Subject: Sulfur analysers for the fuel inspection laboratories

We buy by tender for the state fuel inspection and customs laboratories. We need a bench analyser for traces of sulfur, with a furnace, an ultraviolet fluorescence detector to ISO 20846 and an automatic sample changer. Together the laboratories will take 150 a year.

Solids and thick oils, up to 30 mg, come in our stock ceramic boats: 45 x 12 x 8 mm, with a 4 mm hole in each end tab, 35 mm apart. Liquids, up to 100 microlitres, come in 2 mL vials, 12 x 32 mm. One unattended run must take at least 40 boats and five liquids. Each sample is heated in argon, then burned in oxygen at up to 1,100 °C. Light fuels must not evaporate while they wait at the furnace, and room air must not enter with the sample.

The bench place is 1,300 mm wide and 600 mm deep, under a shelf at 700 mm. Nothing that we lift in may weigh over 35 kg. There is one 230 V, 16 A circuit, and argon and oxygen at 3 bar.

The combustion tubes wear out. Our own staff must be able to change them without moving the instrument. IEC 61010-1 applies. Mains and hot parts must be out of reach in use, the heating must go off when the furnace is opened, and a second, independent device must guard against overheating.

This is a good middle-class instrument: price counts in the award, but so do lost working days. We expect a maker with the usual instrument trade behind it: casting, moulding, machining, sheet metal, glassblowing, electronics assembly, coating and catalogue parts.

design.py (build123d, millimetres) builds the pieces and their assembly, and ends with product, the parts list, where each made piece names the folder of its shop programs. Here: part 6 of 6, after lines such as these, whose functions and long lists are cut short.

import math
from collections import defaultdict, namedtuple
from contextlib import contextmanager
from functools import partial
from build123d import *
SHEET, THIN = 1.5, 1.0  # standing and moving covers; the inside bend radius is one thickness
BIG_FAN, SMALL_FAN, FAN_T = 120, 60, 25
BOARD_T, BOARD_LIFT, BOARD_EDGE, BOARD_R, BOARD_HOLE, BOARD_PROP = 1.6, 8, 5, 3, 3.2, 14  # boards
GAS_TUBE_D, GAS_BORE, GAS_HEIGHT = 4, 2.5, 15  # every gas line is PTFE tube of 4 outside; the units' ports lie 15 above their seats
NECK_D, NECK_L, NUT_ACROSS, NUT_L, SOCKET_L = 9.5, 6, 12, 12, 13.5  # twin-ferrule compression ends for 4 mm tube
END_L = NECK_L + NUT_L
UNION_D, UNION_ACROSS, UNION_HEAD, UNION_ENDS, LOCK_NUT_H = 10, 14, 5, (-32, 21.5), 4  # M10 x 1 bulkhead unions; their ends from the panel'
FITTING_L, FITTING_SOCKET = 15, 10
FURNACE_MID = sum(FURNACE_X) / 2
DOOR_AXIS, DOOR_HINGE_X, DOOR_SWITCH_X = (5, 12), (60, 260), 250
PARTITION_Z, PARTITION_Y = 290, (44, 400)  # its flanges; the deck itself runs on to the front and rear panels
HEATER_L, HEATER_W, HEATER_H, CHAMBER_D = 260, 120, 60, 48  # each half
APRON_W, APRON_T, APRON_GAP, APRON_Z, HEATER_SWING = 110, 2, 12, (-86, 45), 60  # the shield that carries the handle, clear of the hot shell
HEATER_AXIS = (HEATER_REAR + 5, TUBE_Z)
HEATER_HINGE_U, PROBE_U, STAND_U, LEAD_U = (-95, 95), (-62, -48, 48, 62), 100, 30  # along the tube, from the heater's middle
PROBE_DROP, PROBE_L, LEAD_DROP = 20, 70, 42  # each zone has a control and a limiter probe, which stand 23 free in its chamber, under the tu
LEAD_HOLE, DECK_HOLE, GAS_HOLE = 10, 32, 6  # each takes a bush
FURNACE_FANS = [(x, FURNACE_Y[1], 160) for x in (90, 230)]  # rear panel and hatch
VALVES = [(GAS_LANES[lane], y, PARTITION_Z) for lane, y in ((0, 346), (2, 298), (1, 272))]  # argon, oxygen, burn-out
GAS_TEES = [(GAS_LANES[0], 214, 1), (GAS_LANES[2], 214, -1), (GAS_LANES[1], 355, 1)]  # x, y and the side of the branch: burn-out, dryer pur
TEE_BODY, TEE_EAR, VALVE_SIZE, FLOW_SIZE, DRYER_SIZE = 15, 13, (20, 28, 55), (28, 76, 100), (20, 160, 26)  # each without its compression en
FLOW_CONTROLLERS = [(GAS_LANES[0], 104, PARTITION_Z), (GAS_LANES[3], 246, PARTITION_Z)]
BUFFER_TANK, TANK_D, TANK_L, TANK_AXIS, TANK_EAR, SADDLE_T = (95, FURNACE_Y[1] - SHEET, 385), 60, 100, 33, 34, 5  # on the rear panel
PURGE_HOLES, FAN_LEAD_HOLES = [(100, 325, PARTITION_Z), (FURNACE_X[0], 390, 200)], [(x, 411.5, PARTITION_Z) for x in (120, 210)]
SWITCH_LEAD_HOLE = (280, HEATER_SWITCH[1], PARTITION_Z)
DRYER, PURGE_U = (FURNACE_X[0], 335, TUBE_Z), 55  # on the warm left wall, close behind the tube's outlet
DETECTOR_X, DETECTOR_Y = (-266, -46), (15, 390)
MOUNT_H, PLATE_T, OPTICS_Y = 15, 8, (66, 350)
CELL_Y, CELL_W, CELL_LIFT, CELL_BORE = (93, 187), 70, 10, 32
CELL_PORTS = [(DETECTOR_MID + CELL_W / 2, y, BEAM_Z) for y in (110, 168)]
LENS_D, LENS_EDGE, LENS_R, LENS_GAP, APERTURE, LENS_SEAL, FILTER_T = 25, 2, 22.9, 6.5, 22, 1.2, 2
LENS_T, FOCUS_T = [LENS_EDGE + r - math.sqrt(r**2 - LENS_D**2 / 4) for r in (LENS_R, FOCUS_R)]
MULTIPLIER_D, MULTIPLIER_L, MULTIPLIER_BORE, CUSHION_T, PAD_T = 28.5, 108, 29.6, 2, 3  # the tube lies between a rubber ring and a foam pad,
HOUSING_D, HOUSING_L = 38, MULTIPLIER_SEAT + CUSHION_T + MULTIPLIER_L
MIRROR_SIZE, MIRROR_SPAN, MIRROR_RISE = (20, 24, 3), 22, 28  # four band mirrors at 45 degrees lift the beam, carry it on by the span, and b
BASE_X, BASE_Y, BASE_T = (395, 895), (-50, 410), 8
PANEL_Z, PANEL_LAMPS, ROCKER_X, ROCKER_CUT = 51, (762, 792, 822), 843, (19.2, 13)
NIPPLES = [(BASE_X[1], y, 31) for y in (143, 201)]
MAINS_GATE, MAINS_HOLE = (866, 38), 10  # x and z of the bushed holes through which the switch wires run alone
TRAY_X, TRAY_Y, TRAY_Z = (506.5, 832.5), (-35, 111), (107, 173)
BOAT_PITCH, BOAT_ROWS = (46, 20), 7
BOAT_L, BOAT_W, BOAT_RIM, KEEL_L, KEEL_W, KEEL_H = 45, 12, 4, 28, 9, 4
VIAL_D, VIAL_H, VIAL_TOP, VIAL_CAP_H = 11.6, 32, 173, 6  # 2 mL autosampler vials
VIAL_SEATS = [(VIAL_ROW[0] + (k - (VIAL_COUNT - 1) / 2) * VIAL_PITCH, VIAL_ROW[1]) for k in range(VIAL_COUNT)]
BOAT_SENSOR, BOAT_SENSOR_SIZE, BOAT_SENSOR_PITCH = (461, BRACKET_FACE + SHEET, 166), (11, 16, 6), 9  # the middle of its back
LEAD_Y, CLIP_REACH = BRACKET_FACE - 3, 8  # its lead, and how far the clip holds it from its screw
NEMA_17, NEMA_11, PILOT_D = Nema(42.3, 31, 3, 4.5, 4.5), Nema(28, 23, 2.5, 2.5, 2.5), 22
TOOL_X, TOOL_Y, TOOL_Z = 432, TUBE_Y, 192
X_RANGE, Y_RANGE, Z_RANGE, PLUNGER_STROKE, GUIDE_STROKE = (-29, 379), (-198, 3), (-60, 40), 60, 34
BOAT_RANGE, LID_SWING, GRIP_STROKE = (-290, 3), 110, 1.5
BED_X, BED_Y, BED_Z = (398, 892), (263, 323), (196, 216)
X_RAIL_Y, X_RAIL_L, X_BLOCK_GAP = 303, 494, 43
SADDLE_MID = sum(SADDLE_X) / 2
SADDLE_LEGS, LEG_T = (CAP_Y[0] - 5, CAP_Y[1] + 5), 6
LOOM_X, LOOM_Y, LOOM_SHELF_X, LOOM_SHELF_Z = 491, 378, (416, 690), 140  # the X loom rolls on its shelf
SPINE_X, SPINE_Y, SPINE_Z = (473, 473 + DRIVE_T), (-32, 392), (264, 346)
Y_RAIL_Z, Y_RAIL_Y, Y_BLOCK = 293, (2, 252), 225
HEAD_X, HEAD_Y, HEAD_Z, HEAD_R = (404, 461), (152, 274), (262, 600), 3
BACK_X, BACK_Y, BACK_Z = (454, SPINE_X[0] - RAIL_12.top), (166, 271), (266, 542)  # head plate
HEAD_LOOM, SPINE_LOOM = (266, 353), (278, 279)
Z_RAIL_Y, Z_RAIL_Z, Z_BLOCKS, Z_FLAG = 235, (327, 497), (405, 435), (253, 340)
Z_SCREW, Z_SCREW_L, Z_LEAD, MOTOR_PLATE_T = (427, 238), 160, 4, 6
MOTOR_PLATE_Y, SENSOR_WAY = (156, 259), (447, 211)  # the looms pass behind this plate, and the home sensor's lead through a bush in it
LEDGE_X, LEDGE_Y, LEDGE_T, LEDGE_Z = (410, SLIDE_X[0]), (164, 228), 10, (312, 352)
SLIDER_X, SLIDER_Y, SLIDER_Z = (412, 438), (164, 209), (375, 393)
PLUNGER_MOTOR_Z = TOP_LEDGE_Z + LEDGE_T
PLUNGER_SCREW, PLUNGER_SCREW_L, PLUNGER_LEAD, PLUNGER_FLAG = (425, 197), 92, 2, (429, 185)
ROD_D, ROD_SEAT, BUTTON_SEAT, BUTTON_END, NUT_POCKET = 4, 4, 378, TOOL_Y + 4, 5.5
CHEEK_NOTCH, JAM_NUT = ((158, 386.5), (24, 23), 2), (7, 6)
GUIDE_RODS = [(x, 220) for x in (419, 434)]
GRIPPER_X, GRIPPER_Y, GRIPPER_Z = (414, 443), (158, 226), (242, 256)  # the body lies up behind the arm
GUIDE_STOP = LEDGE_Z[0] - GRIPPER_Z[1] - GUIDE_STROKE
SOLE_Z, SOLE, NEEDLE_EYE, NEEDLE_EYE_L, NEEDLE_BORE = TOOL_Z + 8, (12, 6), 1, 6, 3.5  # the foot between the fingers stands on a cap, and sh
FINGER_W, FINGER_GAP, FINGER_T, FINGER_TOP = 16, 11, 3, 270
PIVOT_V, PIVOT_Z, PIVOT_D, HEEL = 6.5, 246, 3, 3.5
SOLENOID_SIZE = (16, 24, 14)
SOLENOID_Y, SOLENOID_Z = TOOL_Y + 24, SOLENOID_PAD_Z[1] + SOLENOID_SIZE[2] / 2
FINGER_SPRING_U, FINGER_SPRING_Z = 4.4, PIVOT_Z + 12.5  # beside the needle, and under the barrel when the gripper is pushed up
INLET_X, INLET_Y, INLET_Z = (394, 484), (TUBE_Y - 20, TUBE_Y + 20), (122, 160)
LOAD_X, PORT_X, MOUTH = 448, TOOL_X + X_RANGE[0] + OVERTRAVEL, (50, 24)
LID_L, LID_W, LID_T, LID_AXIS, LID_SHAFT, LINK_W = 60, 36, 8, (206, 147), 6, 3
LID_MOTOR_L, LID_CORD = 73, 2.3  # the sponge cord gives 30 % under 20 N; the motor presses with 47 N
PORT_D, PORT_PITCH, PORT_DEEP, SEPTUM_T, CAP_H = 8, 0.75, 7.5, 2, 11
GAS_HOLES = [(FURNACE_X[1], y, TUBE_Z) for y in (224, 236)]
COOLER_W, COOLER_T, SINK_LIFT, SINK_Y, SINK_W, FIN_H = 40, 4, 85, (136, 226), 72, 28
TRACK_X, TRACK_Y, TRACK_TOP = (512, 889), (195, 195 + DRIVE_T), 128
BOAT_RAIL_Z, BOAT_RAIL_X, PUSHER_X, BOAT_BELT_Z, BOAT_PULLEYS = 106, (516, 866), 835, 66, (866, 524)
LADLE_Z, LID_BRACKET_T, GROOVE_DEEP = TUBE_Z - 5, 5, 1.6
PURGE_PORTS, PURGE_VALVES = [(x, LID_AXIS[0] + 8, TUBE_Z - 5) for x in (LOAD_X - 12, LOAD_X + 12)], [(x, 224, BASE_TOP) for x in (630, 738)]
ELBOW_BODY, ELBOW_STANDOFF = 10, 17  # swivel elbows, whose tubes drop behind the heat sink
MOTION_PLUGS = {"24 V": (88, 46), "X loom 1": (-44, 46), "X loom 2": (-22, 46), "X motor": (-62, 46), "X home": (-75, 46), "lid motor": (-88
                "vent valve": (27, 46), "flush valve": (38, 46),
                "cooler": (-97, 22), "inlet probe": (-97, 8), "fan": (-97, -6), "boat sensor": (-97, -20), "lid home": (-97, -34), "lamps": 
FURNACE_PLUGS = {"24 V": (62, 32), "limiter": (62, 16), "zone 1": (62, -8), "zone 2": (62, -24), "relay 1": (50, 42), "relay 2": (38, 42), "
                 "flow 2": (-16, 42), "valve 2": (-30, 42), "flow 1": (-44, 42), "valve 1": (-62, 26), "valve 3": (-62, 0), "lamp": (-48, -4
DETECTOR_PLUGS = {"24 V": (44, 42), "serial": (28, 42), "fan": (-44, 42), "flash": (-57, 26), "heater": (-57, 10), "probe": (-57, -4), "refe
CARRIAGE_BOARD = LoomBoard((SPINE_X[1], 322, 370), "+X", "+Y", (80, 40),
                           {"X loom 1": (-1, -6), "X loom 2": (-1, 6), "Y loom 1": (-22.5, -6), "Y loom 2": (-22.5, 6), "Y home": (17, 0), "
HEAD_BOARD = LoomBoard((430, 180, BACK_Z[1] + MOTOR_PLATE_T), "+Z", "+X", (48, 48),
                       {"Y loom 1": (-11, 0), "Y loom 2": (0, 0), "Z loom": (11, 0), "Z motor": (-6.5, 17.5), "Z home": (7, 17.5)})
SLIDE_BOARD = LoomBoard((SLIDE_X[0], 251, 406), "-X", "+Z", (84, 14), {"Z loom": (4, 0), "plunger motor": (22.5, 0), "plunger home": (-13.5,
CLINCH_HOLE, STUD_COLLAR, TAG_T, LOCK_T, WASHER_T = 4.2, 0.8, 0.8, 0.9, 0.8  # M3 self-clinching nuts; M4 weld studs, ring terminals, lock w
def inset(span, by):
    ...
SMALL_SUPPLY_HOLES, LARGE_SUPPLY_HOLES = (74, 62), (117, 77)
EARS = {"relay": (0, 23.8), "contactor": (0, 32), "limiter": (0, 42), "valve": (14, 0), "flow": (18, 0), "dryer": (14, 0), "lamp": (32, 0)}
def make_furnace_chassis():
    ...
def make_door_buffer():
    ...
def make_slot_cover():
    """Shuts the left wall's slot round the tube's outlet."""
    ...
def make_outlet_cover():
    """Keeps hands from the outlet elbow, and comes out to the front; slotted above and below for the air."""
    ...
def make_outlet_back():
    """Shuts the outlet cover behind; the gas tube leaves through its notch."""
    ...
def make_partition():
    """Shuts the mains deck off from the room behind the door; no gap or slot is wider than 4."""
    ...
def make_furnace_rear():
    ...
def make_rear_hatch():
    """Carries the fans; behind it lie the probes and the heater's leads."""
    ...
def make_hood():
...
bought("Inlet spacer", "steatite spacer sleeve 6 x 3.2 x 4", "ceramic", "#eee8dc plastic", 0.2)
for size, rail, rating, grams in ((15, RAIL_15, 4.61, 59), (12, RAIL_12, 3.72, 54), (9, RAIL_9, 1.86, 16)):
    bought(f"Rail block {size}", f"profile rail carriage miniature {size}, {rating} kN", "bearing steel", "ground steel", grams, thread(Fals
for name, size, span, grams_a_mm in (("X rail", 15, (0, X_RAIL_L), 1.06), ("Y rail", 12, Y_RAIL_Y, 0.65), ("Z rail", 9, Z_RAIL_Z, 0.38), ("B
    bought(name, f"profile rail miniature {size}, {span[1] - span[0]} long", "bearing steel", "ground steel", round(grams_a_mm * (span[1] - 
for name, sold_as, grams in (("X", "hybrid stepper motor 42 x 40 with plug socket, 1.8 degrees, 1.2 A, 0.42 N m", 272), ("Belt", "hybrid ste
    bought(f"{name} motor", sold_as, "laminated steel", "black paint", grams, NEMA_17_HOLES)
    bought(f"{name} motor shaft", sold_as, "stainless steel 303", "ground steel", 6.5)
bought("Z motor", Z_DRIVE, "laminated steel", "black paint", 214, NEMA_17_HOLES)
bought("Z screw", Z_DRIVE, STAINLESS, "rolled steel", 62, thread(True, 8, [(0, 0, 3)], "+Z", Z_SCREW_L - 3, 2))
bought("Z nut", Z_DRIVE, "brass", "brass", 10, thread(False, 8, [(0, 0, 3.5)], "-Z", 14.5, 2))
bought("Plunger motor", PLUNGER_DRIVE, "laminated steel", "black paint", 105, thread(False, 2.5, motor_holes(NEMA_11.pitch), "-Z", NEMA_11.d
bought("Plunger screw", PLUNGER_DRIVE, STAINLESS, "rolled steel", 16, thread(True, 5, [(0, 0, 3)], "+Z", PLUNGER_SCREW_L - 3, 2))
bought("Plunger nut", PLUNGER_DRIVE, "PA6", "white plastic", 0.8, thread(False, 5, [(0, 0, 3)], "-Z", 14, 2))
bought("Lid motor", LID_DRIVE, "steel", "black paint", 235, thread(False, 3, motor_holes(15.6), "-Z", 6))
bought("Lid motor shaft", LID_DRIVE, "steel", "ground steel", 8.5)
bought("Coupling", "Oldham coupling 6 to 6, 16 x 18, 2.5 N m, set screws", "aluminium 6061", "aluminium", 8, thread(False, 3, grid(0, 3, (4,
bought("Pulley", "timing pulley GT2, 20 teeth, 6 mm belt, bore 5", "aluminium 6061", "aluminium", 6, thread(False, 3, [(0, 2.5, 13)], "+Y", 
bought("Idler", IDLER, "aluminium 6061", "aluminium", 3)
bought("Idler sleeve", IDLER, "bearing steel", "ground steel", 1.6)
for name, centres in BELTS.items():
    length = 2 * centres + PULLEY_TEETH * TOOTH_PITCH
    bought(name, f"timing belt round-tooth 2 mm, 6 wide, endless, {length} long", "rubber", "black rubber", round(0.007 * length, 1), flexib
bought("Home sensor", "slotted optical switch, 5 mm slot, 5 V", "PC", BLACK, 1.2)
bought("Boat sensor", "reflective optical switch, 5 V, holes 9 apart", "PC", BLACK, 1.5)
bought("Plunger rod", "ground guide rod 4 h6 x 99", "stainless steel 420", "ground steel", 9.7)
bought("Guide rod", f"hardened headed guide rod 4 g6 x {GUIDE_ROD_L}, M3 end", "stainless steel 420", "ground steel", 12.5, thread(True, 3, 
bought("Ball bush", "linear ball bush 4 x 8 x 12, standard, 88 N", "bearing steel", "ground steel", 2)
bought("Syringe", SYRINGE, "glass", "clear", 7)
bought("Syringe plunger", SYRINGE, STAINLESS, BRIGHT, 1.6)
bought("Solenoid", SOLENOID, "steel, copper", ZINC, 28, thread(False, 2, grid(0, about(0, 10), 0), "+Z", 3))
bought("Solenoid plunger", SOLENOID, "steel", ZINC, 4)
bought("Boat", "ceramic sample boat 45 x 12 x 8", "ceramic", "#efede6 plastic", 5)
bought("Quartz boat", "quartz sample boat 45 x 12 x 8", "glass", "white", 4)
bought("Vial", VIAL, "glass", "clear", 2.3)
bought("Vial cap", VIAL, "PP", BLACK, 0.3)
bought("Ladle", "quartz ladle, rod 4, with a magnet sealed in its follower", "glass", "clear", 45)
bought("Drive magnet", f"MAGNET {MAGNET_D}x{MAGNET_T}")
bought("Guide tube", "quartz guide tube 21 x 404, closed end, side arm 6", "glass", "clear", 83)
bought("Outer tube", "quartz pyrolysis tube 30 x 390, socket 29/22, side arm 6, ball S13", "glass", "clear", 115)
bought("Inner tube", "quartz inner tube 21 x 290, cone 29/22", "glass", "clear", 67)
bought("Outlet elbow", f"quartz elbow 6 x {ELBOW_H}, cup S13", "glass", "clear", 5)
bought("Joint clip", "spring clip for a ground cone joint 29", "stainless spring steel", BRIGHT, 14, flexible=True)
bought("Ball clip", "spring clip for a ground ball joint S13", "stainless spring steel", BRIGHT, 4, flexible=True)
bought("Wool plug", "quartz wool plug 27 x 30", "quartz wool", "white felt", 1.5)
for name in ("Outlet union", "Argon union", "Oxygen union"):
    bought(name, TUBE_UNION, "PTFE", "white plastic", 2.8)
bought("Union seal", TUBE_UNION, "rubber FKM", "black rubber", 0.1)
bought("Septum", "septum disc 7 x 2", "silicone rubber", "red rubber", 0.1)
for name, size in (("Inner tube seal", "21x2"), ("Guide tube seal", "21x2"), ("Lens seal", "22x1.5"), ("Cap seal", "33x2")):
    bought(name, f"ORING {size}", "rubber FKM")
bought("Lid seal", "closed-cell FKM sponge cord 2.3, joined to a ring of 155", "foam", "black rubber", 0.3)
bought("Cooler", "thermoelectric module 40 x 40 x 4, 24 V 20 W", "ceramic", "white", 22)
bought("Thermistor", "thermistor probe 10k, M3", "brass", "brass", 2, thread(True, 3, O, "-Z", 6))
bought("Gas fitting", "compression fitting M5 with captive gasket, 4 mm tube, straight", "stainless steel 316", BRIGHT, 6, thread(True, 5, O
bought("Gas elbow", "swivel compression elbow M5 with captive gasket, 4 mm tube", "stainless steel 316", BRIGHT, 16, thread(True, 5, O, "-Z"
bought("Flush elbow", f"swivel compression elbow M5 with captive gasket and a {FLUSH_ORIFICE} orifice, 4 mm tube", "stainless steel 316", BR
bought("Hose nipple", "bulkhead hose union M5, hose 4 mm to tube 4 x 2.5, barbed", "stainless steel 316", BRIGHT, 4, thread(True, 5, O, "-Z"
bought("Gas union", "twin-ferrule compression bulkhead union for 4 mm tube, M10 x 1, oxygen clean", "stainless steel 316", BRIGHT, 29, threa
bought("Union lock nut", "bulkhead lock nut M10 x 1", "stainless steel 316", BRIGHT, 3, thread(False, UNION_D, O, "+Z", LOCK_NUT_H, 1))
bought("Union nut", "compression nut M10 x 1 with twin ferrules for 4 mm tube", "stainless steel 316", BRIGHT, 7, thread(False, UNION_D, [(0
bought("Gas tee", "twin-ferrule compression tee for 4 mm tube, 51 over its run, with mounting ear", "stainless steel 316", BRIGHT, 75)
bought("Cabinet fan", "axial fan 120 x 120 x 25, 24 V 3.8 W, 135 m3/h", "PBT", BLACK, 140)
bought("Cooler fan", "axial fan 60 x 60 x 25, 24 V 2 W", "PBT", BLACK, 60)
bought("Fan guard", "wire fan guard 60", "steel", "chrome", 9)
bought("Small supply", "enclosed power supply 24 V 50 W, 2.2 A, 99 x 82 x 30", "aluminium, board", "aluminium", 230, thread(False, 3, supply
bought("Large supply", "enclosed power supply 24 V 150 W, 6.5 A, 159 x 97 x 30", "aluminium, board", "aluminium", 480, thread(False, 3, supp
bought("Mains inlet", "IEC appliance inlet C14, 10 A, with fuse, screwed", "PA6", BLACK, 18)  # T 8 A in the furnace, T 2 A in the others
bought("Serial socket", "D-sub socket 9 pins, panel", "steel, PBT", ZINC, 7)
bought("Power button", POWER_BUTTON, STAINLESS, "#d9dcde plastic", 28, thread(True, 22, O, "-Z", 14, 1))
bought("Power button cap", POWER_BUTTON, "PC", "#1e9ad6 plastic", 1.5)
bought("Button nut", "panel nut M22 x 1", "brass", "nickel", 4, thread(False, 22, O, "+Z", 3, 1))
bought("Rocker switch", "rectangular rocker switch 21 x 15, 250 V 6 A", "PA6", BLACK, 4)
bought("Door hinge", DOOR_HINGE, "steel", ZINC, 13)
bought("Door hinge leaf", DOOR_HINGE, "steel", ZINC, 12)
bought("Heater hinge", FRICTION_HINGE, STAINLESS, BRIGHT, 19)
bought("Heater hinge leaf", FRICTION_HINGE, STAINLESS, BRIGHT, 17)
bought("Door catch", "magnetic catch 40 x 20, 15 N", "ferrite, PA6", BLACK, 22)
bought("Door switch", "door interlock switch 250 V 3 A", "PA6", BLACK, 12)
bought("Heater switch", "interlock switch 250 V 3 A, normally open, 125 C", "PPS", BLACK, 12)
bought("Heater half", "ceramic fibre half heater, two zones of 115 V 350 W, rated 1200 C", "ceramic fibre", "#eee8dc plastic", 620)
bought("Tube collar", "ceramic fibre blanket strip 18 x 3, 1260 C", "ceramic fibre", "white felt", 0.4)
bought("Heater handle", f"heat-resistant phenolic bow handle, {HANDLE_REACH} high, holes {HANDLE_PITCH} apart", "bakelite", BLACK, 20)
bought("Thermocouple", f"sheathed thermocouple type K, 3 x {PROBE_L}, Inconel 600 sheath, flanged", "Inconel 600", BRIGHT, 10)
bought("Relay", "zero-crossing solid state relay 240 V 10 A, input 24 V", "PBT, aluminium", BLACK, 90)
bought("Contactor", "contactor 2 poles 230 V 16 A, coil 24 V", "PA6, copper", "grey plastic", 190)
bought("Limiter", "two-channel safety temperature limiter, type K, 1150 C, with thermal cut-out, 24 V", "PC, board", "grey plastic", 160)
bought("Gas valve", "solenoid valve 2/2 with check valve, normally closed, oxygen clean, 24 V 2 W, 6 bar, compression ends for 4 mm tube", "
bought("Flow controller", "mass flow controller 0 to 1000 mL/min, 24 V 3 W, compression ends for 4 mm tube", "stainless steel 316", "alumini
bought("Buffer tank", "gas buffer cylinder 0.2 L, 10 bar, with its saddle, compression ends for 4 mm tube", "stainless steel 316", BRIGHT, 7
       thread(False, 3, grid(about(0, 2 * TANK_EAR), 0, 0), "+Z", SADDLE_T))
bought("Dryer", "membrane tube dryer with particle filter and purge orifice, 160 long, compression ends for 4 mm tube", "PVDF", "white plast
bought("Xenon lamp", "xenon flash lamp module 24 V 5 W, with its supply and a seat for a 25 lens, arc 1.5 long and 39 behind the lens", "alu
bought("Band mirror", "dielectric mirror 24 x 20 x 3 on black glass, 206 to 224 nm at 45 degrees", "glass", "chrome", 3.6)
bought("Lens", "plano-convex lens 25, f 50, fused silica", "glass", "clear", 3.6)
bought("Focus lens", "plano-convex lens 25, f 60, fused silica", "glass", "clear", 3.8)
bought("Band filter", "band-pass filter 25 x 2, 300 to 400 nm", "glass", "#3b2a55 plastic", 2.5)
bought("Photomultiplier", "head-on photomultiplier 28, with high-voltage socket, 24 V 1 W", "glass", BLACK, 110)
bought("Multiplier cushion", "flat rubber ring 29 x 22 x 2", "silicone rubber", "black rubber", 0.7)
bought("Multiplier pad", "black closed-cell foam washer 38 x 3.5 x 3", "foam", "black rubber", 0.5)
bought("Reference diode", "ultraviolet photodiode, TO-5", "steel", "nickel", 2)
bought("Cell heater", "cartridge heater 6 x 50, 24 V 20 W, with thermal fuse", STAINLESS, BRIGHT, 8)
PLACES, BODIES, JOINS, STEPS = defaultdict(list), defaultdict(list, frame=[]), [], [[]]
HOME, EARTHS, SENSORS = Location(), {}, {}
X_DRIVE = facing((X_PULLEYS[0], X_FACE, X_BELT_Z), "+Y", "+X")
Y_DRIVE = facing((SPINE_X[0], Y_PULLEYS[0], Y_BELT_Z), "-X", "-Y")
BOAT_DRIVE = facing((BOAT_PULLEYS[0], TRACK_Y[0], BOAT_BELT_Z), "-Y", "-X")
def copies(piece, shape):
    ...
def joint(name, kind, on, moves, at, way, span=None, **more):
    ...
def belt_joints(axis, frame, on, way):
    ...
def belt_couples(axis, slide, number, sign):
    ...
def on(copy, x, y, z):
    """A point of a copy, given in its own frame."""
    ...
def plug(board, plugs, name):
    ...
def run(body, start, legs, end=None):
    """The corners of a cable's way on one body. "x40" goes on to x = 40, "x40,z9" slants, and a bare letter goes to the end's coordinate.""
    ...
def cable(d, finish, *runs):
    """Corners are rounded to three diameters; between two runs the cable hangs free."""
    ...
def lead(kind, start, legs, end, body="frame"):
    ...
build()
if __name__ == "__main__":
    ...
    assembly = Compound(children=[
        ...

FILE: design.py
        *copies("Gripper body", make_gripper_body()),  # Gripper body
        *copies("Front finger", make_front_finger()),  # Front finger
        *copies("Finger spring", make_finger_spring()),  # Finger spring
        *copies("Rear finger", make_rear_finger()),  # Rear finger
        *copies("Finger pin", spindle((0, 0), (1.5, 0), (1.5, 28), (0, 28))),  # Finger pin
        *copies("Needle foot", make_needle_foot()),  # Needle foot
        *copies("Cap screw M2x20", screw("Cap", 2, 20)),  # Cap screw M2x20
        *copies("Solenoid", make_solenoid()),  # Solenoid
        *copies("Solenoid plunger", make_solenoid_plunger()),  # Solenoid plunger
        *copies("Standoff M3x22", standoff(3, GUIDE_STOP)),  # Standoff M3x22
        *copies("Guide spring", make_guide_spring()),  # Guide spring
        *copies("Guide rod", make_guide_rod()),  # Guide rod
        *copies("Syringe", make_syringe()),  # Syringe
        *copies("Syringe plunger", make_syringe_plunger()),  # Syringe plunger
        *copies("Thumb screw M3x8", screw("Thumb", 3, 8)),  # Thumb screw M3x8
        *copies("Slider", make_slider()),  # Slider
        *copies("Plunger nut", lead_nut(5, 8, (8.4, 19), 3, 14, 2.3)),  # Plunger nut
        *copies("Cap screw M2x10", screw("Cap", 2, 10)),  # Cap screw M2x10
        *copies("Keeper", make_keeper()),  # Keeper
        *copies("Jam nut", nut(3, *JAM_NUT)),  # Jam nut
        *copies("Thumb screw M3x30", screw("Thumb", 3, 30)),  # Thumb screw M3x30
        *copies("Plunger rod", spindle((0, 0), (ROD_D / 2, 0), (ROD_D / 2, 99), (0, 99))),  # Plunger rod
        *copies("Top ledge", make_top_ledge()),  # Top ledge
        *copies("Plunger motor", stepper(NEMA_11, 32, 5)),  # Plunger motor
        *copies("Plunger screw", motor_shaft(5, PLUNGER_SCREW_L)),  # Plunger screw
        *copies("Cap screw M2.5x8", screw("Cap", 2.5, 8)),  # Cap screw M2.5x8
        *copies("Z nut", lead_nut(8, 10.2, (12, 22), 3.5, 16, 3.5)),  # Z nut
        *copies("Cheek", make_cheek()),  # Cheek
        *copies("Z motor plate", make_z_motor_plate()),  # Z motor plate
        *copies("Plate bush", bush(GAS_HOLE, 0.9, 1.5, MOTOR_PLATE_T)),  # Plate bush
        *copies("Z motor", stepper(NEMA_17, 34, 8)),  # Z motor
        *copies("Z screw", motor_shaft(8, Z_SCREW_L)),  # Z screw
        *copies("Arm cover", make_arm_cover()),  # Arm cover
        *copies("Arm nose", make_arm_nose()),  # Arm nose
        *copies("Carriage cover", make_carriage_cover()),  # Carriage cover
        *copies("Carriage wrap", make_carriage_wrap()),  # Carriage wrap
        *copies("Head cover", make_head_cover()),  # Head cover
        *copies("Head side", make_head_side()),  # Head side
        *copies("Head roof", make_head_roof()),  # Head roof
        *copies("Bin", make_bin()),  # Bin
        *copies("Bin handle", make_bin_handle()),  # Bin handle
        *copies("Tray", make_tray()),  # Tray
        *copies("Boat", make_boat()),  # Boat
        *copies("Furnace chassis", make_furnace_chassis()),  # Furnace chassis
        *copies("Partition", make_partition()),  # Partition
        *copies("Furnace rear", make_furnace_rear()),  # Furnace rear
        *copies("Earth stud", spindle((0, 0), (2, 0), (2, 12), (0, 12))),  # Earth stud
        *copies("Tube bush", bush(GAS_HOLE, 0.9, 1.5)),  # Tube bush
        *copies("Loom bush", bush(DECK_HOLE, 1, 1.5)),  # Loom bush
        *copies("Cabinet foot", spindle((1.7, -4), (11, -4), (10, 9.5), (9, 11), (4, 11), (4, 0), (1.7, 0))),  # Cabinet foot
        *copies("Cabinet fan", fan(BIG_FAN)),  # Cabinet fan
        *copies("Nut M3", nut(3, 5.5, 2.4)),  # Nut M3
        *copies("Small supply", power_supply(99, 82, SMALL_SUPPLY_HOLES)),  # Small supply
        *copies("Relay", cased_unit((45, 40, 23), EARS["relay"])),  # Relay
        *copies("Contactor", cased_unit((36, 54, 62), EARS["contactor"])),  # Contactor
        *copies("Limiter", cased_unit((46, 74, 56), EARS["limiter"])),  # Limiter
        *copies("Gas valve", gas_unit(VALVE_SIZE, EARS["valve"])),  # Gas valve
        *copies("Flow controller", gas_unit(FLOW_SIZE, EARS["flow"])),  # Flow controller
        *copies("Buffer tank", make_buffer_tank()),  # Buffer tank
        *copies("Gas tee", make_gas_tee()),  # Gas tee
        *copies("Gas union", make_gas_union()),  # Gas union
        *copies("Union lock nut", nut(UNION_D, UNION_ACROSS, LOCK_NUT_H)),  # Union lock nut
        *copies("Union nut", make_union_nut()),  # Union nut
        *copies("Pan screw M3x4", screw("Pan", 3, 4)),  # Pan screw M3x4
        *copies("Furnace board", make_furnace_board()),  # Furnace board
        *copies("Door catch", door_fitting(20)),  # Door catch
        *copies("Door switch", door_fitting(6)),  # Door switch
        *copies("Heater switch", door_fitting(6)),  # Heater switch
        *copies("Door buffer", make_door_buffer()),  # Door buffer
        *copies("Heater shell", make_heater_shell()),  # Heater shell
        *copies("Heater half", make_heater_half()),  # Heater half
        *copies("Tube collar", make_tube_collar()),  # Tube collar
        *copies("Heater handle", make_heater_handle()),  # Heater handle
        *copies("Heater shield", make_heater_shield()),  # Heater shield
        *copies("Striker", make_striker()),  # Striker
        *copies("Lead bush", bush(LEAD_HOLE - 0.3, 1.3, 8)),  # Lead bush
        *copies("Heater hinge", friction_leaf(-1)),  # Heater hinge
        *copies("Heater hinge leaf", friction_leaf(1)),  # Heater hinge leaf
        *copies("Thermocouple", make_thermocouple()),  # Thermocouple
        *copies("Heater stand", make_heater_stand()),  # Heater stand
        *copies("Rear hatch", make_rear_hatch()),  # Rear hatch
        *copies("Hood", make_hood()),  # Hood
        *copies("Furnace front", make_furnace_front()),  # Furnace front
        *copies("Furnace strip", make_furnace_strip()),  # Furnace strip
        *copies("Furnace overlay", make_furnace_overlay()),  # Furnace overlay
        *copies("Power button", spindle((0, -30), (9, -30), (9, -14), (11, -14), (11, 0), (14, 0), (14, 1.5), (12.5, 3), (9.6, 3), (9.6, -2), (0, -2))),  # Power button
        *copies("Power button cap", spindle((0, -2), (9.6, -2), (9.6, 2.6), (7, 3.3), (0, 3.5))),  # Power button cap
        *copies("Button nut", nut(22, 25, 3)),  # Button nut
        *copies("Badge", make_badge()),  # Badge
        *copies("Door", make_door()),  # Door
        *copies("Door hinge leaf", make_door_hinge_leaf()),  # Door hinge leaf
        *copies("Door hinge", make_door_hinge()),  # Door hinge
        *copies("Washer M4", sleeve(9, 4.3, WASHER_T)),  # Washer M4
        *copies("Grille", make_grille()),  # Grille
        *copies("Grip", make_grip()),  # Grip
        *copies("Slot cover", make_slot_cover()),  # Slot cover
        *copies("Outlet cover", make_outlet_cover()),  # Outlet cover
        *copies("Outlet back", make_outlet_back()),  # Outlet back
        *copies("Outlet union", make_tube_union()),  # Outlet union
        *copies("Tube guard", make_tube_guard()),  # Tube guard
        *copies("Detector floor", make_detector_floor()),  # Detector floor
        *copies("Detector rear", make_detector_rear()),  # Detector rear
        *copies("Dryer", make_dryer()),  # Dryer
        *copies("Detector board", make_detector_board()),  # Detector board
        *copies("Optical plate", make_optical_plate()),  # Optical plate
        *copies("Cell spacer", sleeve(8, 4.3, CELL_LIFT)),  # Cell spacer
        *copies("Cell", make_cell()),  # Cell
        *copies("Cap seal", o_ring(33, 2)),  # Cap seal
        *copies("End cap", make_end_cap()),  # End cap
        *copies("Reference diode", spindle((0, 0), (4.55, 0), (4.55, 6), (2, 6), (2, 16), (0, 16))),  # Reference diode
        *copies("Lens sleeve", make_lens_sleeve()),  # Lens sleeve
        *copies("Lens", lens(LENS_T)),  # Lens
        *copies("Focus lens", lens(FOCUS_T)),  # Focus lens
        *copies("Lens spacer", make_lens_spacer()),  # Lens spacer
        *copies("Lens seal", o_ring(22, 1.5)),  # Lens seal
        *copies("Band filter", spindle((0, 0), (LENS_D / 2, 0), (LENS_D / 2, FILTER_T), (0, FILTER_T))),  # Band filter
        *copies("Multiplier spacer", make_multiplier_spacer()),  # Multiplier spacer
        *copies("Cap screw M3x30", screw("Cap", 3, 30)),  # Cap screw M3x30
        *copies("Multiplier housing", make_multiplier_housing()),  # Multiplier housing
        *copies("Multiplier cushion", sleeve(29, APERTURE, CUSHION_T)),  # Multiplier cushion
        *copies("Photomultiplier", spindle((0, 0), (MULTIPLIER_D / 2, 0), (MULTIPLIER_D / 2, MULTIPLIER_L), (0, MULTIPLIER_L))),  # Photomultiplier
        *copies("Multiplier pad", sleeve(HOUSING_D, 3.5, PAD_T)),  # Multiplier pad
        *copies("Multiplier cap", make_multiplier_cap()),  # Multiplier cap
        *copies("Cell heater", spindle((0, 0), (3, 0), (3, 50), (0, 50))),  # Cell heater
        *copies("Filter housing", make_filter_housing()),  # Filter housing
        *copies("Band mirror", slab(*MIRROR_SIZE)),  # Band mirror
        *copies("Filter lid", make_filter_lid()),  # Filter lid
        *copies("Xenon lamp", make_xenon_lamp()),  # Xenon lamp
        *copies("Rubber mount", spindle((2, 0), (7.5, 0), (7.5, MOUNT_H), (2, MOUNT_H), (2, MOUNT_H + 7), (0, MOUNT_H + 7), (0, 6), (2, 6))),  # Rubber mount
        *copies("Optics stand", make_optics_stand()),  # Optics stand
        *copies("Optics brace", make_optics_brace()),  # Optics brace
        *copies("Cap screw M4x6", screw("Cap", 4, 6)),  # Cap screw M4x6
        *copies("Detector front", make_detector_front()),  # Detector front
        *copies("Detector strip", make_detector_strip()),  # Detector strip
        *copies("Detector top", make_detector_top()),  # Detector top
        *copies("Detector overlay", make_detector_overlay()),  # Detector overlay
        *copies("Detector side", make_detector_side()),  # Detector side
    ])
    TOOL = (TOOL_X, TOOL_Y, TOOL_Z)
    FIRST_BOAT = boat_seats()[3 * BOAT_ROWS + 4]
    PICK, LOAD = TRAY_Z[1] + 0.5 - TOOL_Z, LADLE_Z + KEEL_H + 0.5 - TOOL_Z
    ON_CAP, PIERCE = INLET_Z[1] + CAP_H - SOLE_Z, 29  # the needle foot stands on the septum cap, and the needle goes on into the boat
    FIRST_VIAL, ON_VIAL = VIAL_SEATS[0], VIAL_TOP - SOLE_Z  # on a vial the jaws are open, and the needle ends 5 above its floor
    OVER_SENSOR = {"Y": BOAT_SENSOR[1] - BOAT_SENSOR_SIZE[2] / 2 - TOOL_Y, "Z": -8}

    LIVE, NEUTRAL, EARTH, HOT = (2.4, "brown plastic"), (2.4, "blue plastic"), (2.4, "#b5c21c plastic"), (2.4, "white rubber")  # 1 mm2; HOT is glass-braided
    HOT_EARTH, HOT_THIN = (2.4, "#b5c21c rubber"), (1.8, "white rubber")  # glass-braided too, of fine nickel strands, 350 C: 1 and 0.5 mm2
    PLUS, MINUS, PAIR, MOTOR, SIGNAL, TUBE = (2, "red plastic"), (2, "black plastic"), (3, "black plastic"), (3.5, "grey plastic"), (2.5, "grey plastic"), (GAS_TUBE_D, "white plastic")
    THIN_LEAD, PROBE, SHEATHED = (2.5, "black plastic"), (2.5, "green plastic"), (3.4, "brown plastic")  # SHEATHED is 1 mm2, doubly insulated
    RIBBON = (1, "grey plastic")  # high-flex flat cable of 1.27 pitch, 1 A a core, by its thickness; it is folded where it turns in its own plane
    motion, furnace, detector = [partial(plug, *board) for board in (("Motion board", MOTION_PLUGS), ("Furnace board", FURNACE_PLUGS), ("Detector board", DETECTOR_PLUGS))]
    carriage, head, slide = [partial(plug, name, loom.plugs) for name, loom in (("Carriage board", CARRIAGE_BOARD), ("Head board", HEAD_BOARD), ("Slide board", SLIDE_BOARD))]

    def inlet(number):
        """Live, neutral and earth tabs."""
        return [on(f"Mains inlet-{number}", x, y, -26) for x, y in ((-7, -5), (7, -5), (0, 8))]

    def supply(copy, length):
        """Live, neutral, earth, minus and plus screws."""
        return [on(copy, length / 2 - 7, y, 17) for y in (-20, -10, 0, 10, 20)]

    def tag(name):
        return on(EARTHS[name], 13, 0, 2)

    def socket(copy, length, nema=NEMA_17):
        return on(copy, 0, -nema.side / 2 - 4, 4.5 - length)

    def ear(name):
        return on(SENSORS[name], 13, 0, 1.4)

    def ends(copy, length, height=GAS_HEIGHT):
        """The floors of a gas unit's sockets, on its +y and its -y."""
        return [on(copy, 0, side * (length / 2 + END_L - SOCKET_L), height) for side in (1, -1)]

    def tee(number):
        """Rear end, front end and branch."""
        (x, y, side), arm = GAS_TEES[number - 1], TEE_BODY / 2 + END_L - SOCKET_L
        return [(x + dx, y + dy, PARTITION_Z + GAS_HEIGHT) for dx, dy in ((0, arm), (0, -arm), (side * arm, 0))]

    def bulkhead(number):
        """The floors of the inner and the outer socket."""
        return [on(f"Gas union-{number}", 0, 0, z) for z in inset(UNION_ENDS, SOCKET_L)[::-1]]

    # Changer: 230 V 0.8 A from the fused inlet, through the rocker switch, to the supply; 24 V 6.5 A to the motion board, which makes 5 V 1 A and 3.3 V for the logic and sensors.
    #   X, Y, Z, boat, plunger and lid steppers: one TMC2226 driver each; X takes 1.2 A, the others 1 A at most. Y, Z and plunger go through the X loom, Z and plunger on through the Y loom.
    #   The moving looms are flat: X two ribbons of 10 cores that roll on their shelf at radius 41; Y two of 8 that stand on edge, radius 18; Z one of 10, radius 13. They are plugged into the carriage, head and slide boards.
    #   Gripper solenoid (for seconds at a time) and cooler: 0.83 A and one MOSFET each; flush and vent valves: 0.08 A and one MOSFET each. Fan 0.1 A: on the rail. Six home sensors, boat sensor, thermistor: inputs. The rocker switch cuts all drives.
    mains, psu = inlet(1), supply("Large supply-1", 159)
    #   In all three modules the inlet's earth has a stud of its own on the frame, and the supply and each cover, door or shell beside mains has its own wire and tags.
    CHANGER_CABLES = [
        lead(SHEATHED, mains[0], f"y352 x{MAINS_GATE[0] - 2} z{MAINS_GATE[1]} y20 x,y-10,z y", on("Rocker switch-1", -5, 0, -14)),
        lead(SHEATHED, on("Rocker switch-1", 5, 0, -14), f"y-10 x{MAINS_GATE[0] + 2},y20,z{MAINS_GATE[1]} y357 z68 x800 x,y z", psu[0]),
        lead(NEUTRAL, mains[1], "y320 x,y z", psu[1]),
        lead(EARTH, mains[2], "y372 x772,z60 z y392 x", tag("base inlet")),
        lead(EARTH, tag("base supply"), "x712 z66 y350 x,y z", psu[2]),
        lead(EARTH, tag("base shelf"), "x y,z48 z", tag("shelf cover")),
        lead(EARTH, tag("base front"), "x665 x648,y,z x", tag("fascia")),
        lead(EARTH, tag("base rear"), "x826 z48 x848,y392,z y,x838 x", tag("beam rear")),
        lead(MINUS, psu[3], "z70 x786 y230 z43 y150 y110,z50 x,y z", on("Motion board-1", MOTION_PLUGS["24 V"][0] - 2, MOTION_PLUGS["24 V"][1], BOARD_T)),
        lead(PLUS, psu[4], "z74 x792 y226 z43 y150 y104,z54 x,y z", on("Motion board-1", MOTION_PLUGS["24 V"][0] + 2, MOTION_PLUGS["24 V"][1], BOARD_T)),
        lead(MOTOR, motion("boat motor"), "z62 y118 x800 y160,z46 y x", socket("Belt motor-1", 34)),
        lead(SIGNAL, motion("boat home"), "z70 y112 x816 y150 y176,z50 x862 z72 y180,z x,y", ear("boat")),
        *[lead(THIN_LEAD, motion(f"{name} valve"), f"z{84 + 4 * k} x{803 + 4 * k},y110 z{49 - k},y150 y{232 + 3 * k} z{96 - 6 * k} x,y z", on(f"Gas valve-{k + 1}", 0, 0, VALVE_SIZE[2])) for k, name in enumerate(("vent", "flush"))],
        lead(SIGNAL, motion("serial"), "z76 y112 x556 y160 y180,z42 y236 z32,y260 y330 x,z,y360 y", on("Serial socket-1", 0, 0, -10)),
        lead(MOTOR, motion("X motor"), "z50 x536,y112 y160 y180,z42 y232 x532,y256,z60 z155 x500,y260,z x464 y x", socket("X motor-1", 40)),
        lead(SIGNAL, motion("X home"), "z48 x530,y110 y160 y180,z42 y236 x524,y254,z60 z226 x420 x410,y,z x", ear("X")),
        lead(MOTOR, motion("lid motor"), "z54 x541,y112 y160 y180,z42 y226 x620,y,z x", on("Lid motor-1", 0, 0, -LID_MOTOR_L)),
        lead(THIN_LEAD, motion("lid home"), "z60 x527,y100 y146 x500,y170 x,y z", ear("lid")),
        lead(PAIR, motion("cooler"), "z48 x505 y100 x525,y120 y150 x492,y z x", on("Cooler-1", COOLER_W / 2, -6, COOLER_T / 2)),
        lead(THIN_LEAD, motion("inlet probe"), "z54 x524.5 y136 x498 z x y", on("Thermistor-1", 0, 0, 7)),
        lead(THIN_LEAD, motion("fan"), "z45.5 x508,y60,z32 y104 x480 z70 y,z x", on("Cooler fan-1", SMALL_FAN / 2, -18, FAN_T / 2)),
        lead(THIN_LEAD, motion("boat sensor"), "z46 x503,y50,z28 y99 x486 y,z70 z138 x z", (BOAT_SENSOR[0], LEAD_Y, BOAT_SENSOR[2] - BOAT_SENSOR_SIZE[1] / 2)),
        *[lead(THIN_LEAD, on("Motion board-1", MOTION_PLUGS["lamps"][0] - 5 * (k - 1), MOTION_PLUGS["lamps"][1], BOARD_T), f"z{51 + 4 * k} y-37 x{PANEL_LAMPS[k] - 10} x,y,z", on(f"Lamp-{k + 1}", 0, 0, -4)) for k in range(3)],
        *[cable(*RIBBON, run("frame", motion(f"X loom {k + 1}"), f"z{62 + 1.2 * k} x548,y112 y150 y180,z{42 + 1.2 * k} y262 x590,y290,z{76 + 1.2 * k} x{740 - 1.2 * k} y{LOOM_Y} z{LOOM_SHELF_Z + 0.6 + 1.2 * k} x650"),
                run("carriage", (LOOM_X - 24, LOOM_Y, 224 - 1.2 * k), f"x{LOOM_X + 1.2 * k} y{SADDLE_LEGS[1]} z276 x{500 + 1.2 * k},y,z296 z x", carriage(f"X loom {k + 1}"))) for k in range(2)],
        lead(MOTOR, carriage("Y motor"), "x z", socket("Belt motor-2", 34), "carriage"),
        lead(SIGNAL, carriage("Y home"), f"x513 y321.5,z350 z{SPINE_LOOM[1]} x504,y300 y{SPINE_LOOM[0]} x467 y268,z274 x,y,z", ear("Y"), "carriage"),
        *[cable(*RIBBON, run("carriage", carriage(f"Y loom {k + 1}"), f"x{515.4 + 1.2 * k} z{352.5 - 1.2 * k} y140"),
                run("head", (480.6 - 1.2 * k, HEAD_LOOM[0] - 22, 352.5 - 1.2 * k), f"y{HEAD_LOOM[0] - 1.2 * k} x{452.6 - 1.2 * k} z{571 - 1.5 * k} y x z", head(f"Y loom {k + 1}"))) for k in range(2)],
        lead(MOTOR, head("Z motor"), "z x,y", socket("Z motor-1", 34), "head"),
        lead(THIN_LEAD, head("Z home"), f"z574 x{SENSOR_WAY[0]},y{SENSOR_WAY[1]} z530 x451.5,y,z508 z420 x,z", ear("Z"), "head"),
        cable(*RIBBON, run("head", head("Z loom"), f"z567 x449.5 y{HEAD_LOOM[0]} z520 x447,z500 z380"), run("slide", (420, HEAD_LOOM[0], 380), "z y x", slide("Z loom"))),
        lead(MOTOR, slide("plunger motor"), "x416 y263,z448 z y235 x,y", socket("Plunger motor-1", 32, NEMA_11), "slide"),
        lead(THIN_LEAD, slide("plunger home"), "x412.5 z y212 x421,y203 y", on(SENSORS["plunger"], 8, -6, 1.4), "slide"),
        cable(*THIN_LEAD, run("slide", slide("solenoid"), "x418 z310"), run("gripper", (410, 200, GRIPPER_Z[1] + 22), "z x", on("Solenoid-1", -SOLENOID_SIZE[0] / 2, 4, 5))),
    ]

    # Furnace: 230 V 6.5 A from the fused inlet through the power button. Heaters: contactor, then one solid state relay for each zone's two coils of 115 V 350 W in series.
    #   24 V 2.2 A: board (5 V, 3.3 V), two fans, three valves (MOSFETs), two flow controllers (0 to 5 V, from amplifiers on 24 V), relays' inputs. The door switch, the heater switch and the limiter's contact lie in series with the contactor's coil.
    #   Each zone has two thermocouples: one to the board's converter, one to a channel of the limiter, which trips 50 K under the heater's rating.
    mains, psu = inlet(2), supply("Small supply-1", 99)
    zones = [[[on(f"Heater shell-{half}", side * way * LEAD_U + du, HEATER_W / 2 - SHEET, -LEAD_DROP) for du in (-2, 2)] for half, way in ((1, 1), (2, -1))] for side in (-1, 1)]
    FURNACE_CABLES = [
        lead(LIVE, mains[0], "y385 z x y", on("Power button-1", -4, 0, -30)),
        lead(LIVE, on("Power button-1", 4, 0, -30), "y180 x x,y z", on("Contactor-1", -8, -5, 62)),
        lead(LIVE, on("Contactor-1", -4, -5, 62), "z372 x312,y300 y x z", psu[0]),
        lead(NEUTRAL, mains[1], "y380 y360,z376 x,y z", on("Contactor-1", 8, -5, 62)),
        lead(NEUTRAL, on("Contactor-1", 4, -5, 62), "z368 x308,y280 x,y z", psu[1]),
        lead(EARTH, mains[2], "y z x", tag("furnace inlet")),
        lead(EARTH, tag("furnace supply"), "x256 z345 x268,y270 x,y z", psu[2]),
        lead(EARTH, tag("deck front"), "x200 z330 x240,y350,z380 z y30 x230,y x", tag("furnace front")),
        lead(EARTH, tag("deck hood"), "x305 z345 x,y,z395 z", tag("hood")),
        lead(EARTH, tag("chassis hatch"), "x190 y402,z32 x,y,z48 z", tag("rear hatch")),
        cable(*EARTH, run("frame", tag("chassis door"), "y38 y26,z36"), run("door", (190, tag("door")[1], tag("door")[2]), "x", tag("door"))),
        lead(HOT_EARTH, tag("chassis lower"), "x z45 y,z68 z", tag("lower shell")),
        cable(*HOT_EARTH, run("frame", tag("chassis upper"), "x222 z45 x172,y326,z70 z130"), run("upper heater", (FURNACE_MID, 262, 216), "y z", tag("upper shell"))),
        *[lead(LIVE, on("Contactor-1", -4 - 4 * k, 5 - 3 * k, 62), f"z{386 - 6 * k} x,y z", on(f"Relay-{k + 1}", 10, 3, 23)) for k in range(2)],

        *[lead(HOT, on(f"Relay-{k + 1}", -10, 3, 23), f"z{335 + 4 * k} x{146 + 5 * k},y{350 - 8 * k} z x y", zones[k][0][0]) for k in range(2)],
        *[cable(*HOT, run("frame", zones[k][0][1], "y262"), run("upper heater", (zones[k][1][1][0], 250, zones[k][1][1][2]), "y", zones[k][1][1])) for k in range(2)],
        *[cable(*HOT, run("frame", on("Contactor-1", 8 - 4 * k, 5 + 2 * k, 62), f"z{398 - 5 * k} x{136 + 6 * k},y{355 - 20 * k} z{160 - 6 * k} x{zones[k][1][0][0]},y320 y300"),
                run("upper heater", (zones[k][1][0][0], 250, zones[k][1][0][2]), "y", zones[k][1][0])) for k in range(2)],
        *[lead(kind, psu[3 + k], f"z{332 + 4 * k} x215,y175 x,y z", on("Furnace board-1", FURNACE_PLUGS["24 V"][0], FURNACE_PLUGS["24 V"][1] + 4 * k - 2, BOARD_T)) for k, kind in enumerate((MINUS, PLUS))],
        *[lead(PAIR, furnace(f"relay {k + 1}"), f"z{364 + 4 * k} x,y z", on(f"Relay-{k + 1}", 0, -4, 23)) for k in range(2)],
        lead(PAIR, furnace("limiter"), "z366 x,y z", on("Limiter-1", -10, 6, 56)),
        lead(PAIR, on("Limiter-1", 10, 6, 56), "z400 x,y z", on("Contactor-1", 0, 0, 62)),
        lead(PAIR, on("Limiter-1", 10, -6, 56), "z370 x216,y66 z281 x228,y50,z280 x,y36,z y", on("Door switch-1", 0, 9, -10.5)),
        *[lead(HOT_THIN, on("Limiter-1", 4 * k - 2, 6 + side, 56), f"z{387 - 3 * k} x{SWITCH_LEAD_HOLE[0]},y z x", on("Heater switch-1", -11, side, -10.5)) for k, side in enumerate((-1, 1))],
        *[lead(PROBE, on(f"Thermocouple-{3 * k + 1}", 0, 0, 18), f"y{312 - 6 * k} z{90 - 5 * k} x{300 + 4 * k} y{64 + 8 * k} z{262 - 4 * k} x240,z{278 - 1 * k} x{198 + 4 * k} z{322 + 4 * k} x,y z", furnace(f"zone {k + 1}")) for k in range(2)],
        *[lead(PROBE, on(f"Thermocouple-{k + 2}", 0, 0, 18), f"y{294 - 6 * k} z{102 - 5 * k} x{296 + 12 * k} y{76 + 3 * k} z{254 - 4 * k} x244,z{278 - 1 * k} x{212 - 5 * k} z{366 + 4 * k} x,y z", on("Limiter-1", 10 * k - 10, -6, 56)) for k in range(2)],
        *[lead(THIN_LEAD, furnace(f"fan {k + 1}"), f"z{346 + 14 * k} x{107 + 79 * k},y180 y385 x,y z", (x, y, FURNACE_FANS[k][2] + BIG_FAN / 2)) for k, (x, y, _) in enumerate(FAN_LEAD_HOLES)],
        lead(SIGNAL, furnace("serial"), "z406 x200,y190 y350 x,y395,z y", on("Serial socket-2", 0, 0, -10)),
        *[lead(PAIR, furnace(f"flow {k + 1}"), "z412 x,y z", on(f"Flow controller-{k + 1}", 0, 0, 100)) for k in range(2)],
        *[lead(THIN_LEAD, furnace(f"valve {k + 1}"), f"z{366 + 4 * k} x,y z", on(f"Gas valve-{k + 3}", 0, 0, VALVE_SIZE[2])) for k in range(3)],
        lead(THIN_LEAD, furnace("lamp"), "z x,y40 y", on("Lamp-4", 0, 0, -4)),
    ]

    # Detector: 230 V 0.3 A from the fused inlet through the power button; 24 V 2.2 A to the board (5 V, 3.3 V), the flash lamp, the fan, and by a MOSFET the cell's heater.
    mains, psu = inlet(3), supply("Small supply-2", 99)
    DETECTOR_CABLES = [
        lead(LIVE, mains[0], "y312 x-256 z455 y70 x,z y", on("Power button-2", -4, 0, -30)),
        lead(LIVE, on("Power button-2", 4, 0, -30), "y80 x-251,z450 y250 z70 x,y z", psu[0]),
        lead(NEUTRAL, mains[1], "y320 x,y z", psu[1]),
        lead(EARTH, mains[2], "y350 x-204,z36 y z x", tag("detector inlet")),
        lead(EARTH, tag("detector supply"), "x-122 z54 y330 x,y z", psu[2]),
        *[lead(EARTH, tag(f"floor {side}"), "y z45 x,z65 z", tag(f"{side} side")) for side in ("left", "right")],
        lead(EARTH, tag("floor front"), "x z50 y,z80 z", tag("detector front")),
        *[lead(kind, psu[3 + k], f"z{56 + 4 * k} x-128,y270 x,y z", on("Detector board-1", DETECTOR_PLUGS["24 V"][0] + 4 * k - 2, DETECTOR_PLUGS["24 V"][1], BOARD_T)) for k, kind in enumerate((MINUS, PLUS))],
        lead(SIGNAL, detector("serial"), "z84 y280 x,y310,z y", on("Serial socket-3", 0, 0, -10)),
        lead(THIN_LEAD, detector("fan"), "z100 y354 x-254 z y x", on("Cabinet fan-3", -BIG_FAN / 2, -30, FAN_T / 2)),
        lead(PAIR, detector("flash"), "z60 x-256 y200,z200 z360 x,y z", on("Xenon lamp-1", 0, 0, 72)),
        lead(PAIR, detector("heater"), "z60 x-256 y,z200 z x", on("Cell heater-1", 0, 0, 0)),
        lead(THIN_LEAD, detector("probe"), "z50 x-261 y,z200 z x", on("Thermistor-2", 0, 0, 7)),
        lead(SIGNAL, detector("reference"), "z60 x-222,y90 y46 z x y", on("Reference diode-1", 0, 0, 16)),
        lead(MOTOR, detector("multiplier"), "z70 x-54 y,z200 z494 x z", on("Photomultiplier-1", 0, 0, MULTIPLIER_L)),
        lead(THIN_LEAD, detector("lamp"), "z50 y36 x z y", on("Lamp-5", 0, 0, -4)),
    ]

    # Gas: argon and oxygen, each through a valve and a flow controller. For the burn-out the argon valve shuts, and the third valve lets oxygen through the first controller to the boat.
    #   The changer's front nipple takes argon for the flush, and its rear one is the vent; each has its valve and its port in the inlet block.
    #   What leaves the tube is dried at once against a bleed of oxygen, passes the cell and is let out at the back.
    valves = [ends(f"Gas valve-{k + 3}", VALVE_SIZE[1]) for k in range(len(VALVES))]
    flows = [ends(f"Flow controller-{k + 1}", FLOW_SIZE[1]) for k in range(len(FLOW_CONTROLLERS))]
    tank, dryer = ends("Buffer tank-1", TANK_L, TANK_AXIS), ends("Dryer-1", DRYER_SIZE[1])
    cell_ports = [on(f"Gas fitting-{k + 1}", 0, 0, FITTING_L - FITTING_SOCKET) for k in range(len(CELL_PORTS))]
    purge = [ends(f"Gas valve-{k + 1}", VALVE_SIZE[1]) for k in range(len(PURGE_VALVES))]
    elbows = [on(copy, 0, ELBOW_BODY / 2 + FITTING_L - FITTING_SOCKET, ELBOW_STANDOFF) for copy in ("Gas elbow-1", "Flush elbow-1")]
    nipples = [on(f"Hose nipple-{k + 1}", 0, 0, -15) for k in range(len(NIPPLES))]
    GAS_TUBES = [
        lead(TUBE, nipples[0], "x813 y186 y,z x", purge[1][0]),
        lead(TUBE, purge[1][1], "x690 z100 x650,y x z", elbows[1]),
        lead(TUBE, elbows[0], "z92 x581 y,z x", purge[0][0]),
        lead(TUBE, purge[0][1], "x672 x696,y208,z33 x852 x870,y,z x", nipples[1]),
        lead(TUBE, bulkhead(1)[0], "y", valves[0][0]),
        lead(TUBE, bulkhead(2)[0], "y", tee(3)[0]),
        lead(TUBE, tee(3)[2], "x y", valves[1][0]),
        lead(TUBE, tee(3)[1], "y", valves[2][0]),
        lead(TUBE, valves[2][1], "y x", tee(1)[2]),
        *[lead(TUBE, valves[k][1], "y", tee(k + 1)[0]) for k in range(2)],
        lead(TUBE, tee(1)[1], "y", flows[0][0]),
        lead(TUBE, tee(2)[1], "y168 x y", flows[1][0]),
        lead(TUBE, flows[0][1], f"y30 x175 x204,y60 z276 x303 y{GAS_HOLES[1][1]} z x390 x420,z146 x490 x520,z x y", on("Argon union-1", 0, 0, 2)),
        lead(TUBE, flows[1][1], "y320 z x186,y350 y x", tank[1]),
        lead(TUBE, tank[0], f"x10 y355 x132,y345 z270 x297 z200 y{GAS_HOLES[0][1]} z x y", on("Oxygen union-1", 0, 0, 2)),
        lead(TUBE, tee(2)[2], f"x85 z332 x{PURGE_HOLES[0][0]},y240 y{PURGE_HOLES[0][1]} z270 y x20 z{PURGE_HOLES[1][2]} x z", on("Dryer-1", DRYER_SIZE[0] / 2 + END_L - SOCKET_L, PURGE_U, GAS_HEIGHT)),
        lead(TUBE, on("Outlet union-1", 0, 0, 2), "z280 x,y220 z y", dryer[1]),
        lead(TUBE, dryer[0], "y452 x z y", bulkhead(3)[1]),
        lead(TUBE, bulkhead(3)[0], "y x", cell_ports[0]),
        lead(TUBE, cell_ports[1], "x y", bulkhead(4)[0]),
    ]
    CABLES = CHANGER_CABLES + FURNACE_CABLES + DETECTOR_CABLES + GAS_TUBES

    product = {
        "name": "Trace sulfur analyser with sample changer",
        "yearly": 150,
        "pieces": PIECES,
        "bodies": dict(BODIES),
        "joins": JOINS,
        "joints": [
            joint("X", "slide", "frame", "carriage", (SADDLE_MID, X_RAIL_Y, BED_Z[1] + 6), "+X", X_RANGE),
            joint("Y", "slide", "carriage", "head", (SPINE_X[0] - 5, Y_BLOCK, Y_RAIL_Z), "+Y", Y_RANGE),
            joint("Z", "slide", "head", "slide", (BACK_X[0] - 4, Z_RAIL_Y, sum(Z_BLOCKS) / 2), "+Z", Z_RANGE, after={"Y": Y_RANGE[0]}),  # its whole stroke is free over the bin; at the septum the needle guide gives
            joint("plunger", "slide", "slide", "plunger", (*PLUNGER_SCREW, SLIDER_Z[0]), "+Z", (0, PLUNGER_STROKE)),
            joint("needle guide", "slide", "slide", "gripper", (*GUIDE_RODS[0], LEDGE_Z[0]), "+Z", (0, GUIDE_STROKE)),
            joint("grip", "slide", "gripper", "solenoid", (TOOL_X, SOLENOID_Y, SOLENOID_Z), "-Y", (0, GRIP_STROKE)),
            joint("rear finger", "hinge", "gripper", "rear finger", (TOOL_X, TOOL_Y + PIVOT_V, PIVOT_Z), "+X", (0, 4.5)),
            joint("front finger", "hinge", "gripper", "front finger", (TOOL_X, TOOL_Y - PIVOT_V, PIVOT_Z), "-X", (0, 4.5)),
            joint("lid", "hinge", "frame", "lid", (LOAD_X, *LID_AXIS), "-X", (0, LID_SWING), after={"Z": 30}),
            joint("boat", "slide", "frame", "ladle", (PUSHER_X, TRACK_Y[0] - 5, BOAT_RAIL_Z), "+X", BOAT_RANGE),
            joint("door", "hinge", "frame", "door", (DOOR_HINGE_X[0], *DOOR_AXIS), "+X", (0, 85), holds_by=["Door hinge-1", "Door hinge leaf-1"]),
            joint("heater", "hinge", "frame", "upper heater", (FURNACE_MID + HEATER_HINGE_U[0], *HEATER_AXIS), "-X", (0, HEATER_SWING), after={"door": 85}, holds_by=["Heater hinge-1", "Heater hinge leaf-1"]),
            joint("Z screw", "hinge", "head", "Z screw", (*Z_SCREW, BACK_Z[1]), "+Z"),
            joint("plunger screw", "hinge", "slide", "plunger screw", (*PLUNGER_SCREW, PLUNGER_MOTOR_Z), "+Z"),
            *belt_joints("X", X_DRIVE, "frame", "+Y"),
            *belt_joints("Boat", BOAT_DRIVE, "frame", "-Y"),
            *belt_joints("Y", Y_DRIVE, "carriage", "-X"),
        ],
        "stops": [{"joint": name, "at": at, "between": [a, b]} for name, at, a, b in (
            ("X", X_RANGE[0], "Saddle-1", "Bumper-1"), ("X", X_RANGE[1], "Saddle-1", "Bumper-2"),
            ("boat", BOAT_RANGE[0], "Rail block 12-1", "End stop-1"), ("boat", BOAT_RANGE[1], "Rail block 12-1", "End stop-2"),
            ("Y", Y_RANGE[0], "Rail block 12-2", "End stop-3"), ("Y", Y_RANGE[1], "Rail block 12-2", "End stop-4"),
            ("Z", Z_RANGE[0], "Rail block 9-1", "End stop-5"), ("Z", Z_RANGE[1], "Rail block 9-2", "End stop-6"),
            ("heater", HEATER_SWING, "Heater hinge leaf-1", "Heater hinge-1"),
            ("plunger", 0, "Syringe plunger-1", "Syringe-1"), ("plunger", PLUNGER_STROKE, "Slider-1", "Top ledge-1"),
            ("needle guide", 0, "Guide rod-1", "Ball bush-3"), ("needle guide", GUIDE_STROKE, f"Standoff M3x{GUIDE_STOP}-1", "Ledge-1"))],
        "couples": [
            *belt_couples("X", "X", 1, -1), *belt_couples("Boat", "boat", 2, 1), *belt_couples("Y", "Y", 3, 1),
            {"follows": "Z screw", "drive": "Z", "ratio": -360 / Z_LEAD, "between": ["Z screw-1", "Z nut-1"], "unit": True},
            {"follows": "plunger screw", "drive": "plunger", "ratio": -360 / PLUNGER_LEAD, "between": ["Plunger screw-1", "Plunger nut-1"], "unit": True},
        ],
        "followers": [{"joint": "rear finger", "between": ["Rear finger-1", "Solenoid plunger-1"], "toward": -1},
                      {"joint": "front finger", "between": ["Front finger-1", "Rear finger-1"], "toward": -1}],
        "springs": [*[{"copy": f"Guide spring-{k + 1}", "from": ["gripper", [x, y, GRIPPER_Z[1]]], "to": ["slide", [x, y, LEDGE_Z[0]]]} for k, (x, y) in enumerate(GUIDE_RODS)],
                    {"copy": "Finger spring-1", "from": ["front finger", [TOOL_X + FINGER_SPRING_U, TOOL_Y - FINGER_GAP / 2 - 1.5, FINGER_SPRING_Z]],
                     "to": ["rear finger", [TOOL_X + FINGER_SPRING_U, TOOL_Y + FINGER_GAP / 2 + 1.5, FINGER_SPRING_Z]]}],
        "drives": [
            {"joint": "X", "by": ["X motor-1", "X motor shaft-1"], "rated": 26, "peak": 50, "speed": 200},
            {"joint": "Y", "by": ["Belt motor-2", "Belt motor shaft-2"], "rated": 20, "peak": 35, "speed": 200},
            {"joint": "Z", "by": ["Z motor-1", "Z screw-1"], "rated": 60, "peak": 120, "speed": 50},
            {"joint": "plunger", "by": ["Plunger motor-1", "Plunger screw-1"], "rated": 25, "peak": 50, "speed": 20},
            {"joint": "grip", "by": ["Solenoid-1", "Solenoid plunger-1"], "rated": 8, "peak": 12, "speed": 30},
            {"joint": "lid", "by": ["Lid motor-1", "Lid motor shaft-1"], "rated": 1.6, "peak": 2.2, "speed": 60},
            {"joint": "boat", "by": ["Belt motor-1", "Belt motor shaft-1"], "rated": 20, "peak": 35, "speed": 20},
        ],
        "tools": [{"on": "Gripper body-1", "at": list(TOOL), "payload_kg": 0.01}],
        "tolerances": {"together": [["Slide plate", "Ledge"], ["Slide plate", "Top ledge"]]},
        "cables": CABLES,
        "order": STEPS[0],
        "show": [
            {"move": {"X": FIRST_BOAT[0] - TOOL_X, "Y": FIRST_BOAT[1] - TOOL_Y, "Z": 20, "grip": GRIP_STROKE}, "seconds": 1.3},
            {"move": {"Z": PICK}, "seconds": 0.6},
            {"move": {"grip": 0.25}, "seconds": 0.2},  # the spring closes the jaws on the boat
            {"move": {"Z": 10}, "seconds": 0.5},
            {"move": {"X": LOAD_X - TOOL_X, "Y": OVER_SENSOR["Y"], "lid": LID_SWING}, "seconds": 1.3},
            {"move": OVER_SENSOR, "seconds": 0.4},
            {"move": {"Z": 30}, "seconds": 0.6},
            {"move": {"Y": 0}, "seconds": 0.4},
            {"move": {"Z": LOAD}, "seconds": 1},
            {"move": {"grip": GRIP_STROKE}, "seconds": 0.2},
            {"move": {"Z": 30}, "seconds": 1},
            {"move": {"lid": 0, "X": FIRST_VIAL[0] - TOOL_X, "Y": FIRST_VIAL[1] - TOOL_Y, "grip": GRIP_STROKE, "boat": PORT_X - LOAD_X}, "seconds": 1.2},
            {"move": {"Z": ON_VIAL}, "seconds": 0.7},
            {"move": {"Z": ON_VIAL - PIERCE, "needle guide": PIERCE}, "seconds": 0.5},
            {"move": {"plunger": PLUNGER_STROKE}, "seconds": 0.8},
            {"move": {"Z": ON_VIAL, "needle guide": 0}, "seconds": 0.5},
            {"move": {"Z": 0}, "seconds": 0.4},
            {"move": {"X": PORT_X - TOOL_X, "Y": 0, "grip": 0}, "seconds": 1.1},
            {"move": {"Z": ON_CAP}, "seconds": 0.5},
            {"move": {"Z": ON_CAP - PIERCE, "needle guide": PIERCE}, "seconds": 0.5},
            {"move": {"plunger": 0}, "seconds": 0.8},
            {"move": {"Z": ON_CAP, "needle guide": 0}, "seconds": 0.5},
            {"move": {"boat": BOAT_RANGE[0], "Z": 0}, "seconds": 2},
        ],
        "spec": {"size": [BASE_X[1] - DETECTOR_X[0], None, HEAD_Z[1]], "grams": 73000, "volts": 230, "watts": 2290, "hot": {"Heater half-1": 1100, "Heater half-2": 1100, "Cell heater-1": 55},
                 "flows": [{"of": gas, "bar": 0.02, "in": on(union, 0, 0, 6), "out": on("Outlet union-1", 0, 0, 6), "bore": 2} for gas, union in (("argon", "Argon union-1"), ("oxygen", "Oxygen union-1"))]},
    }
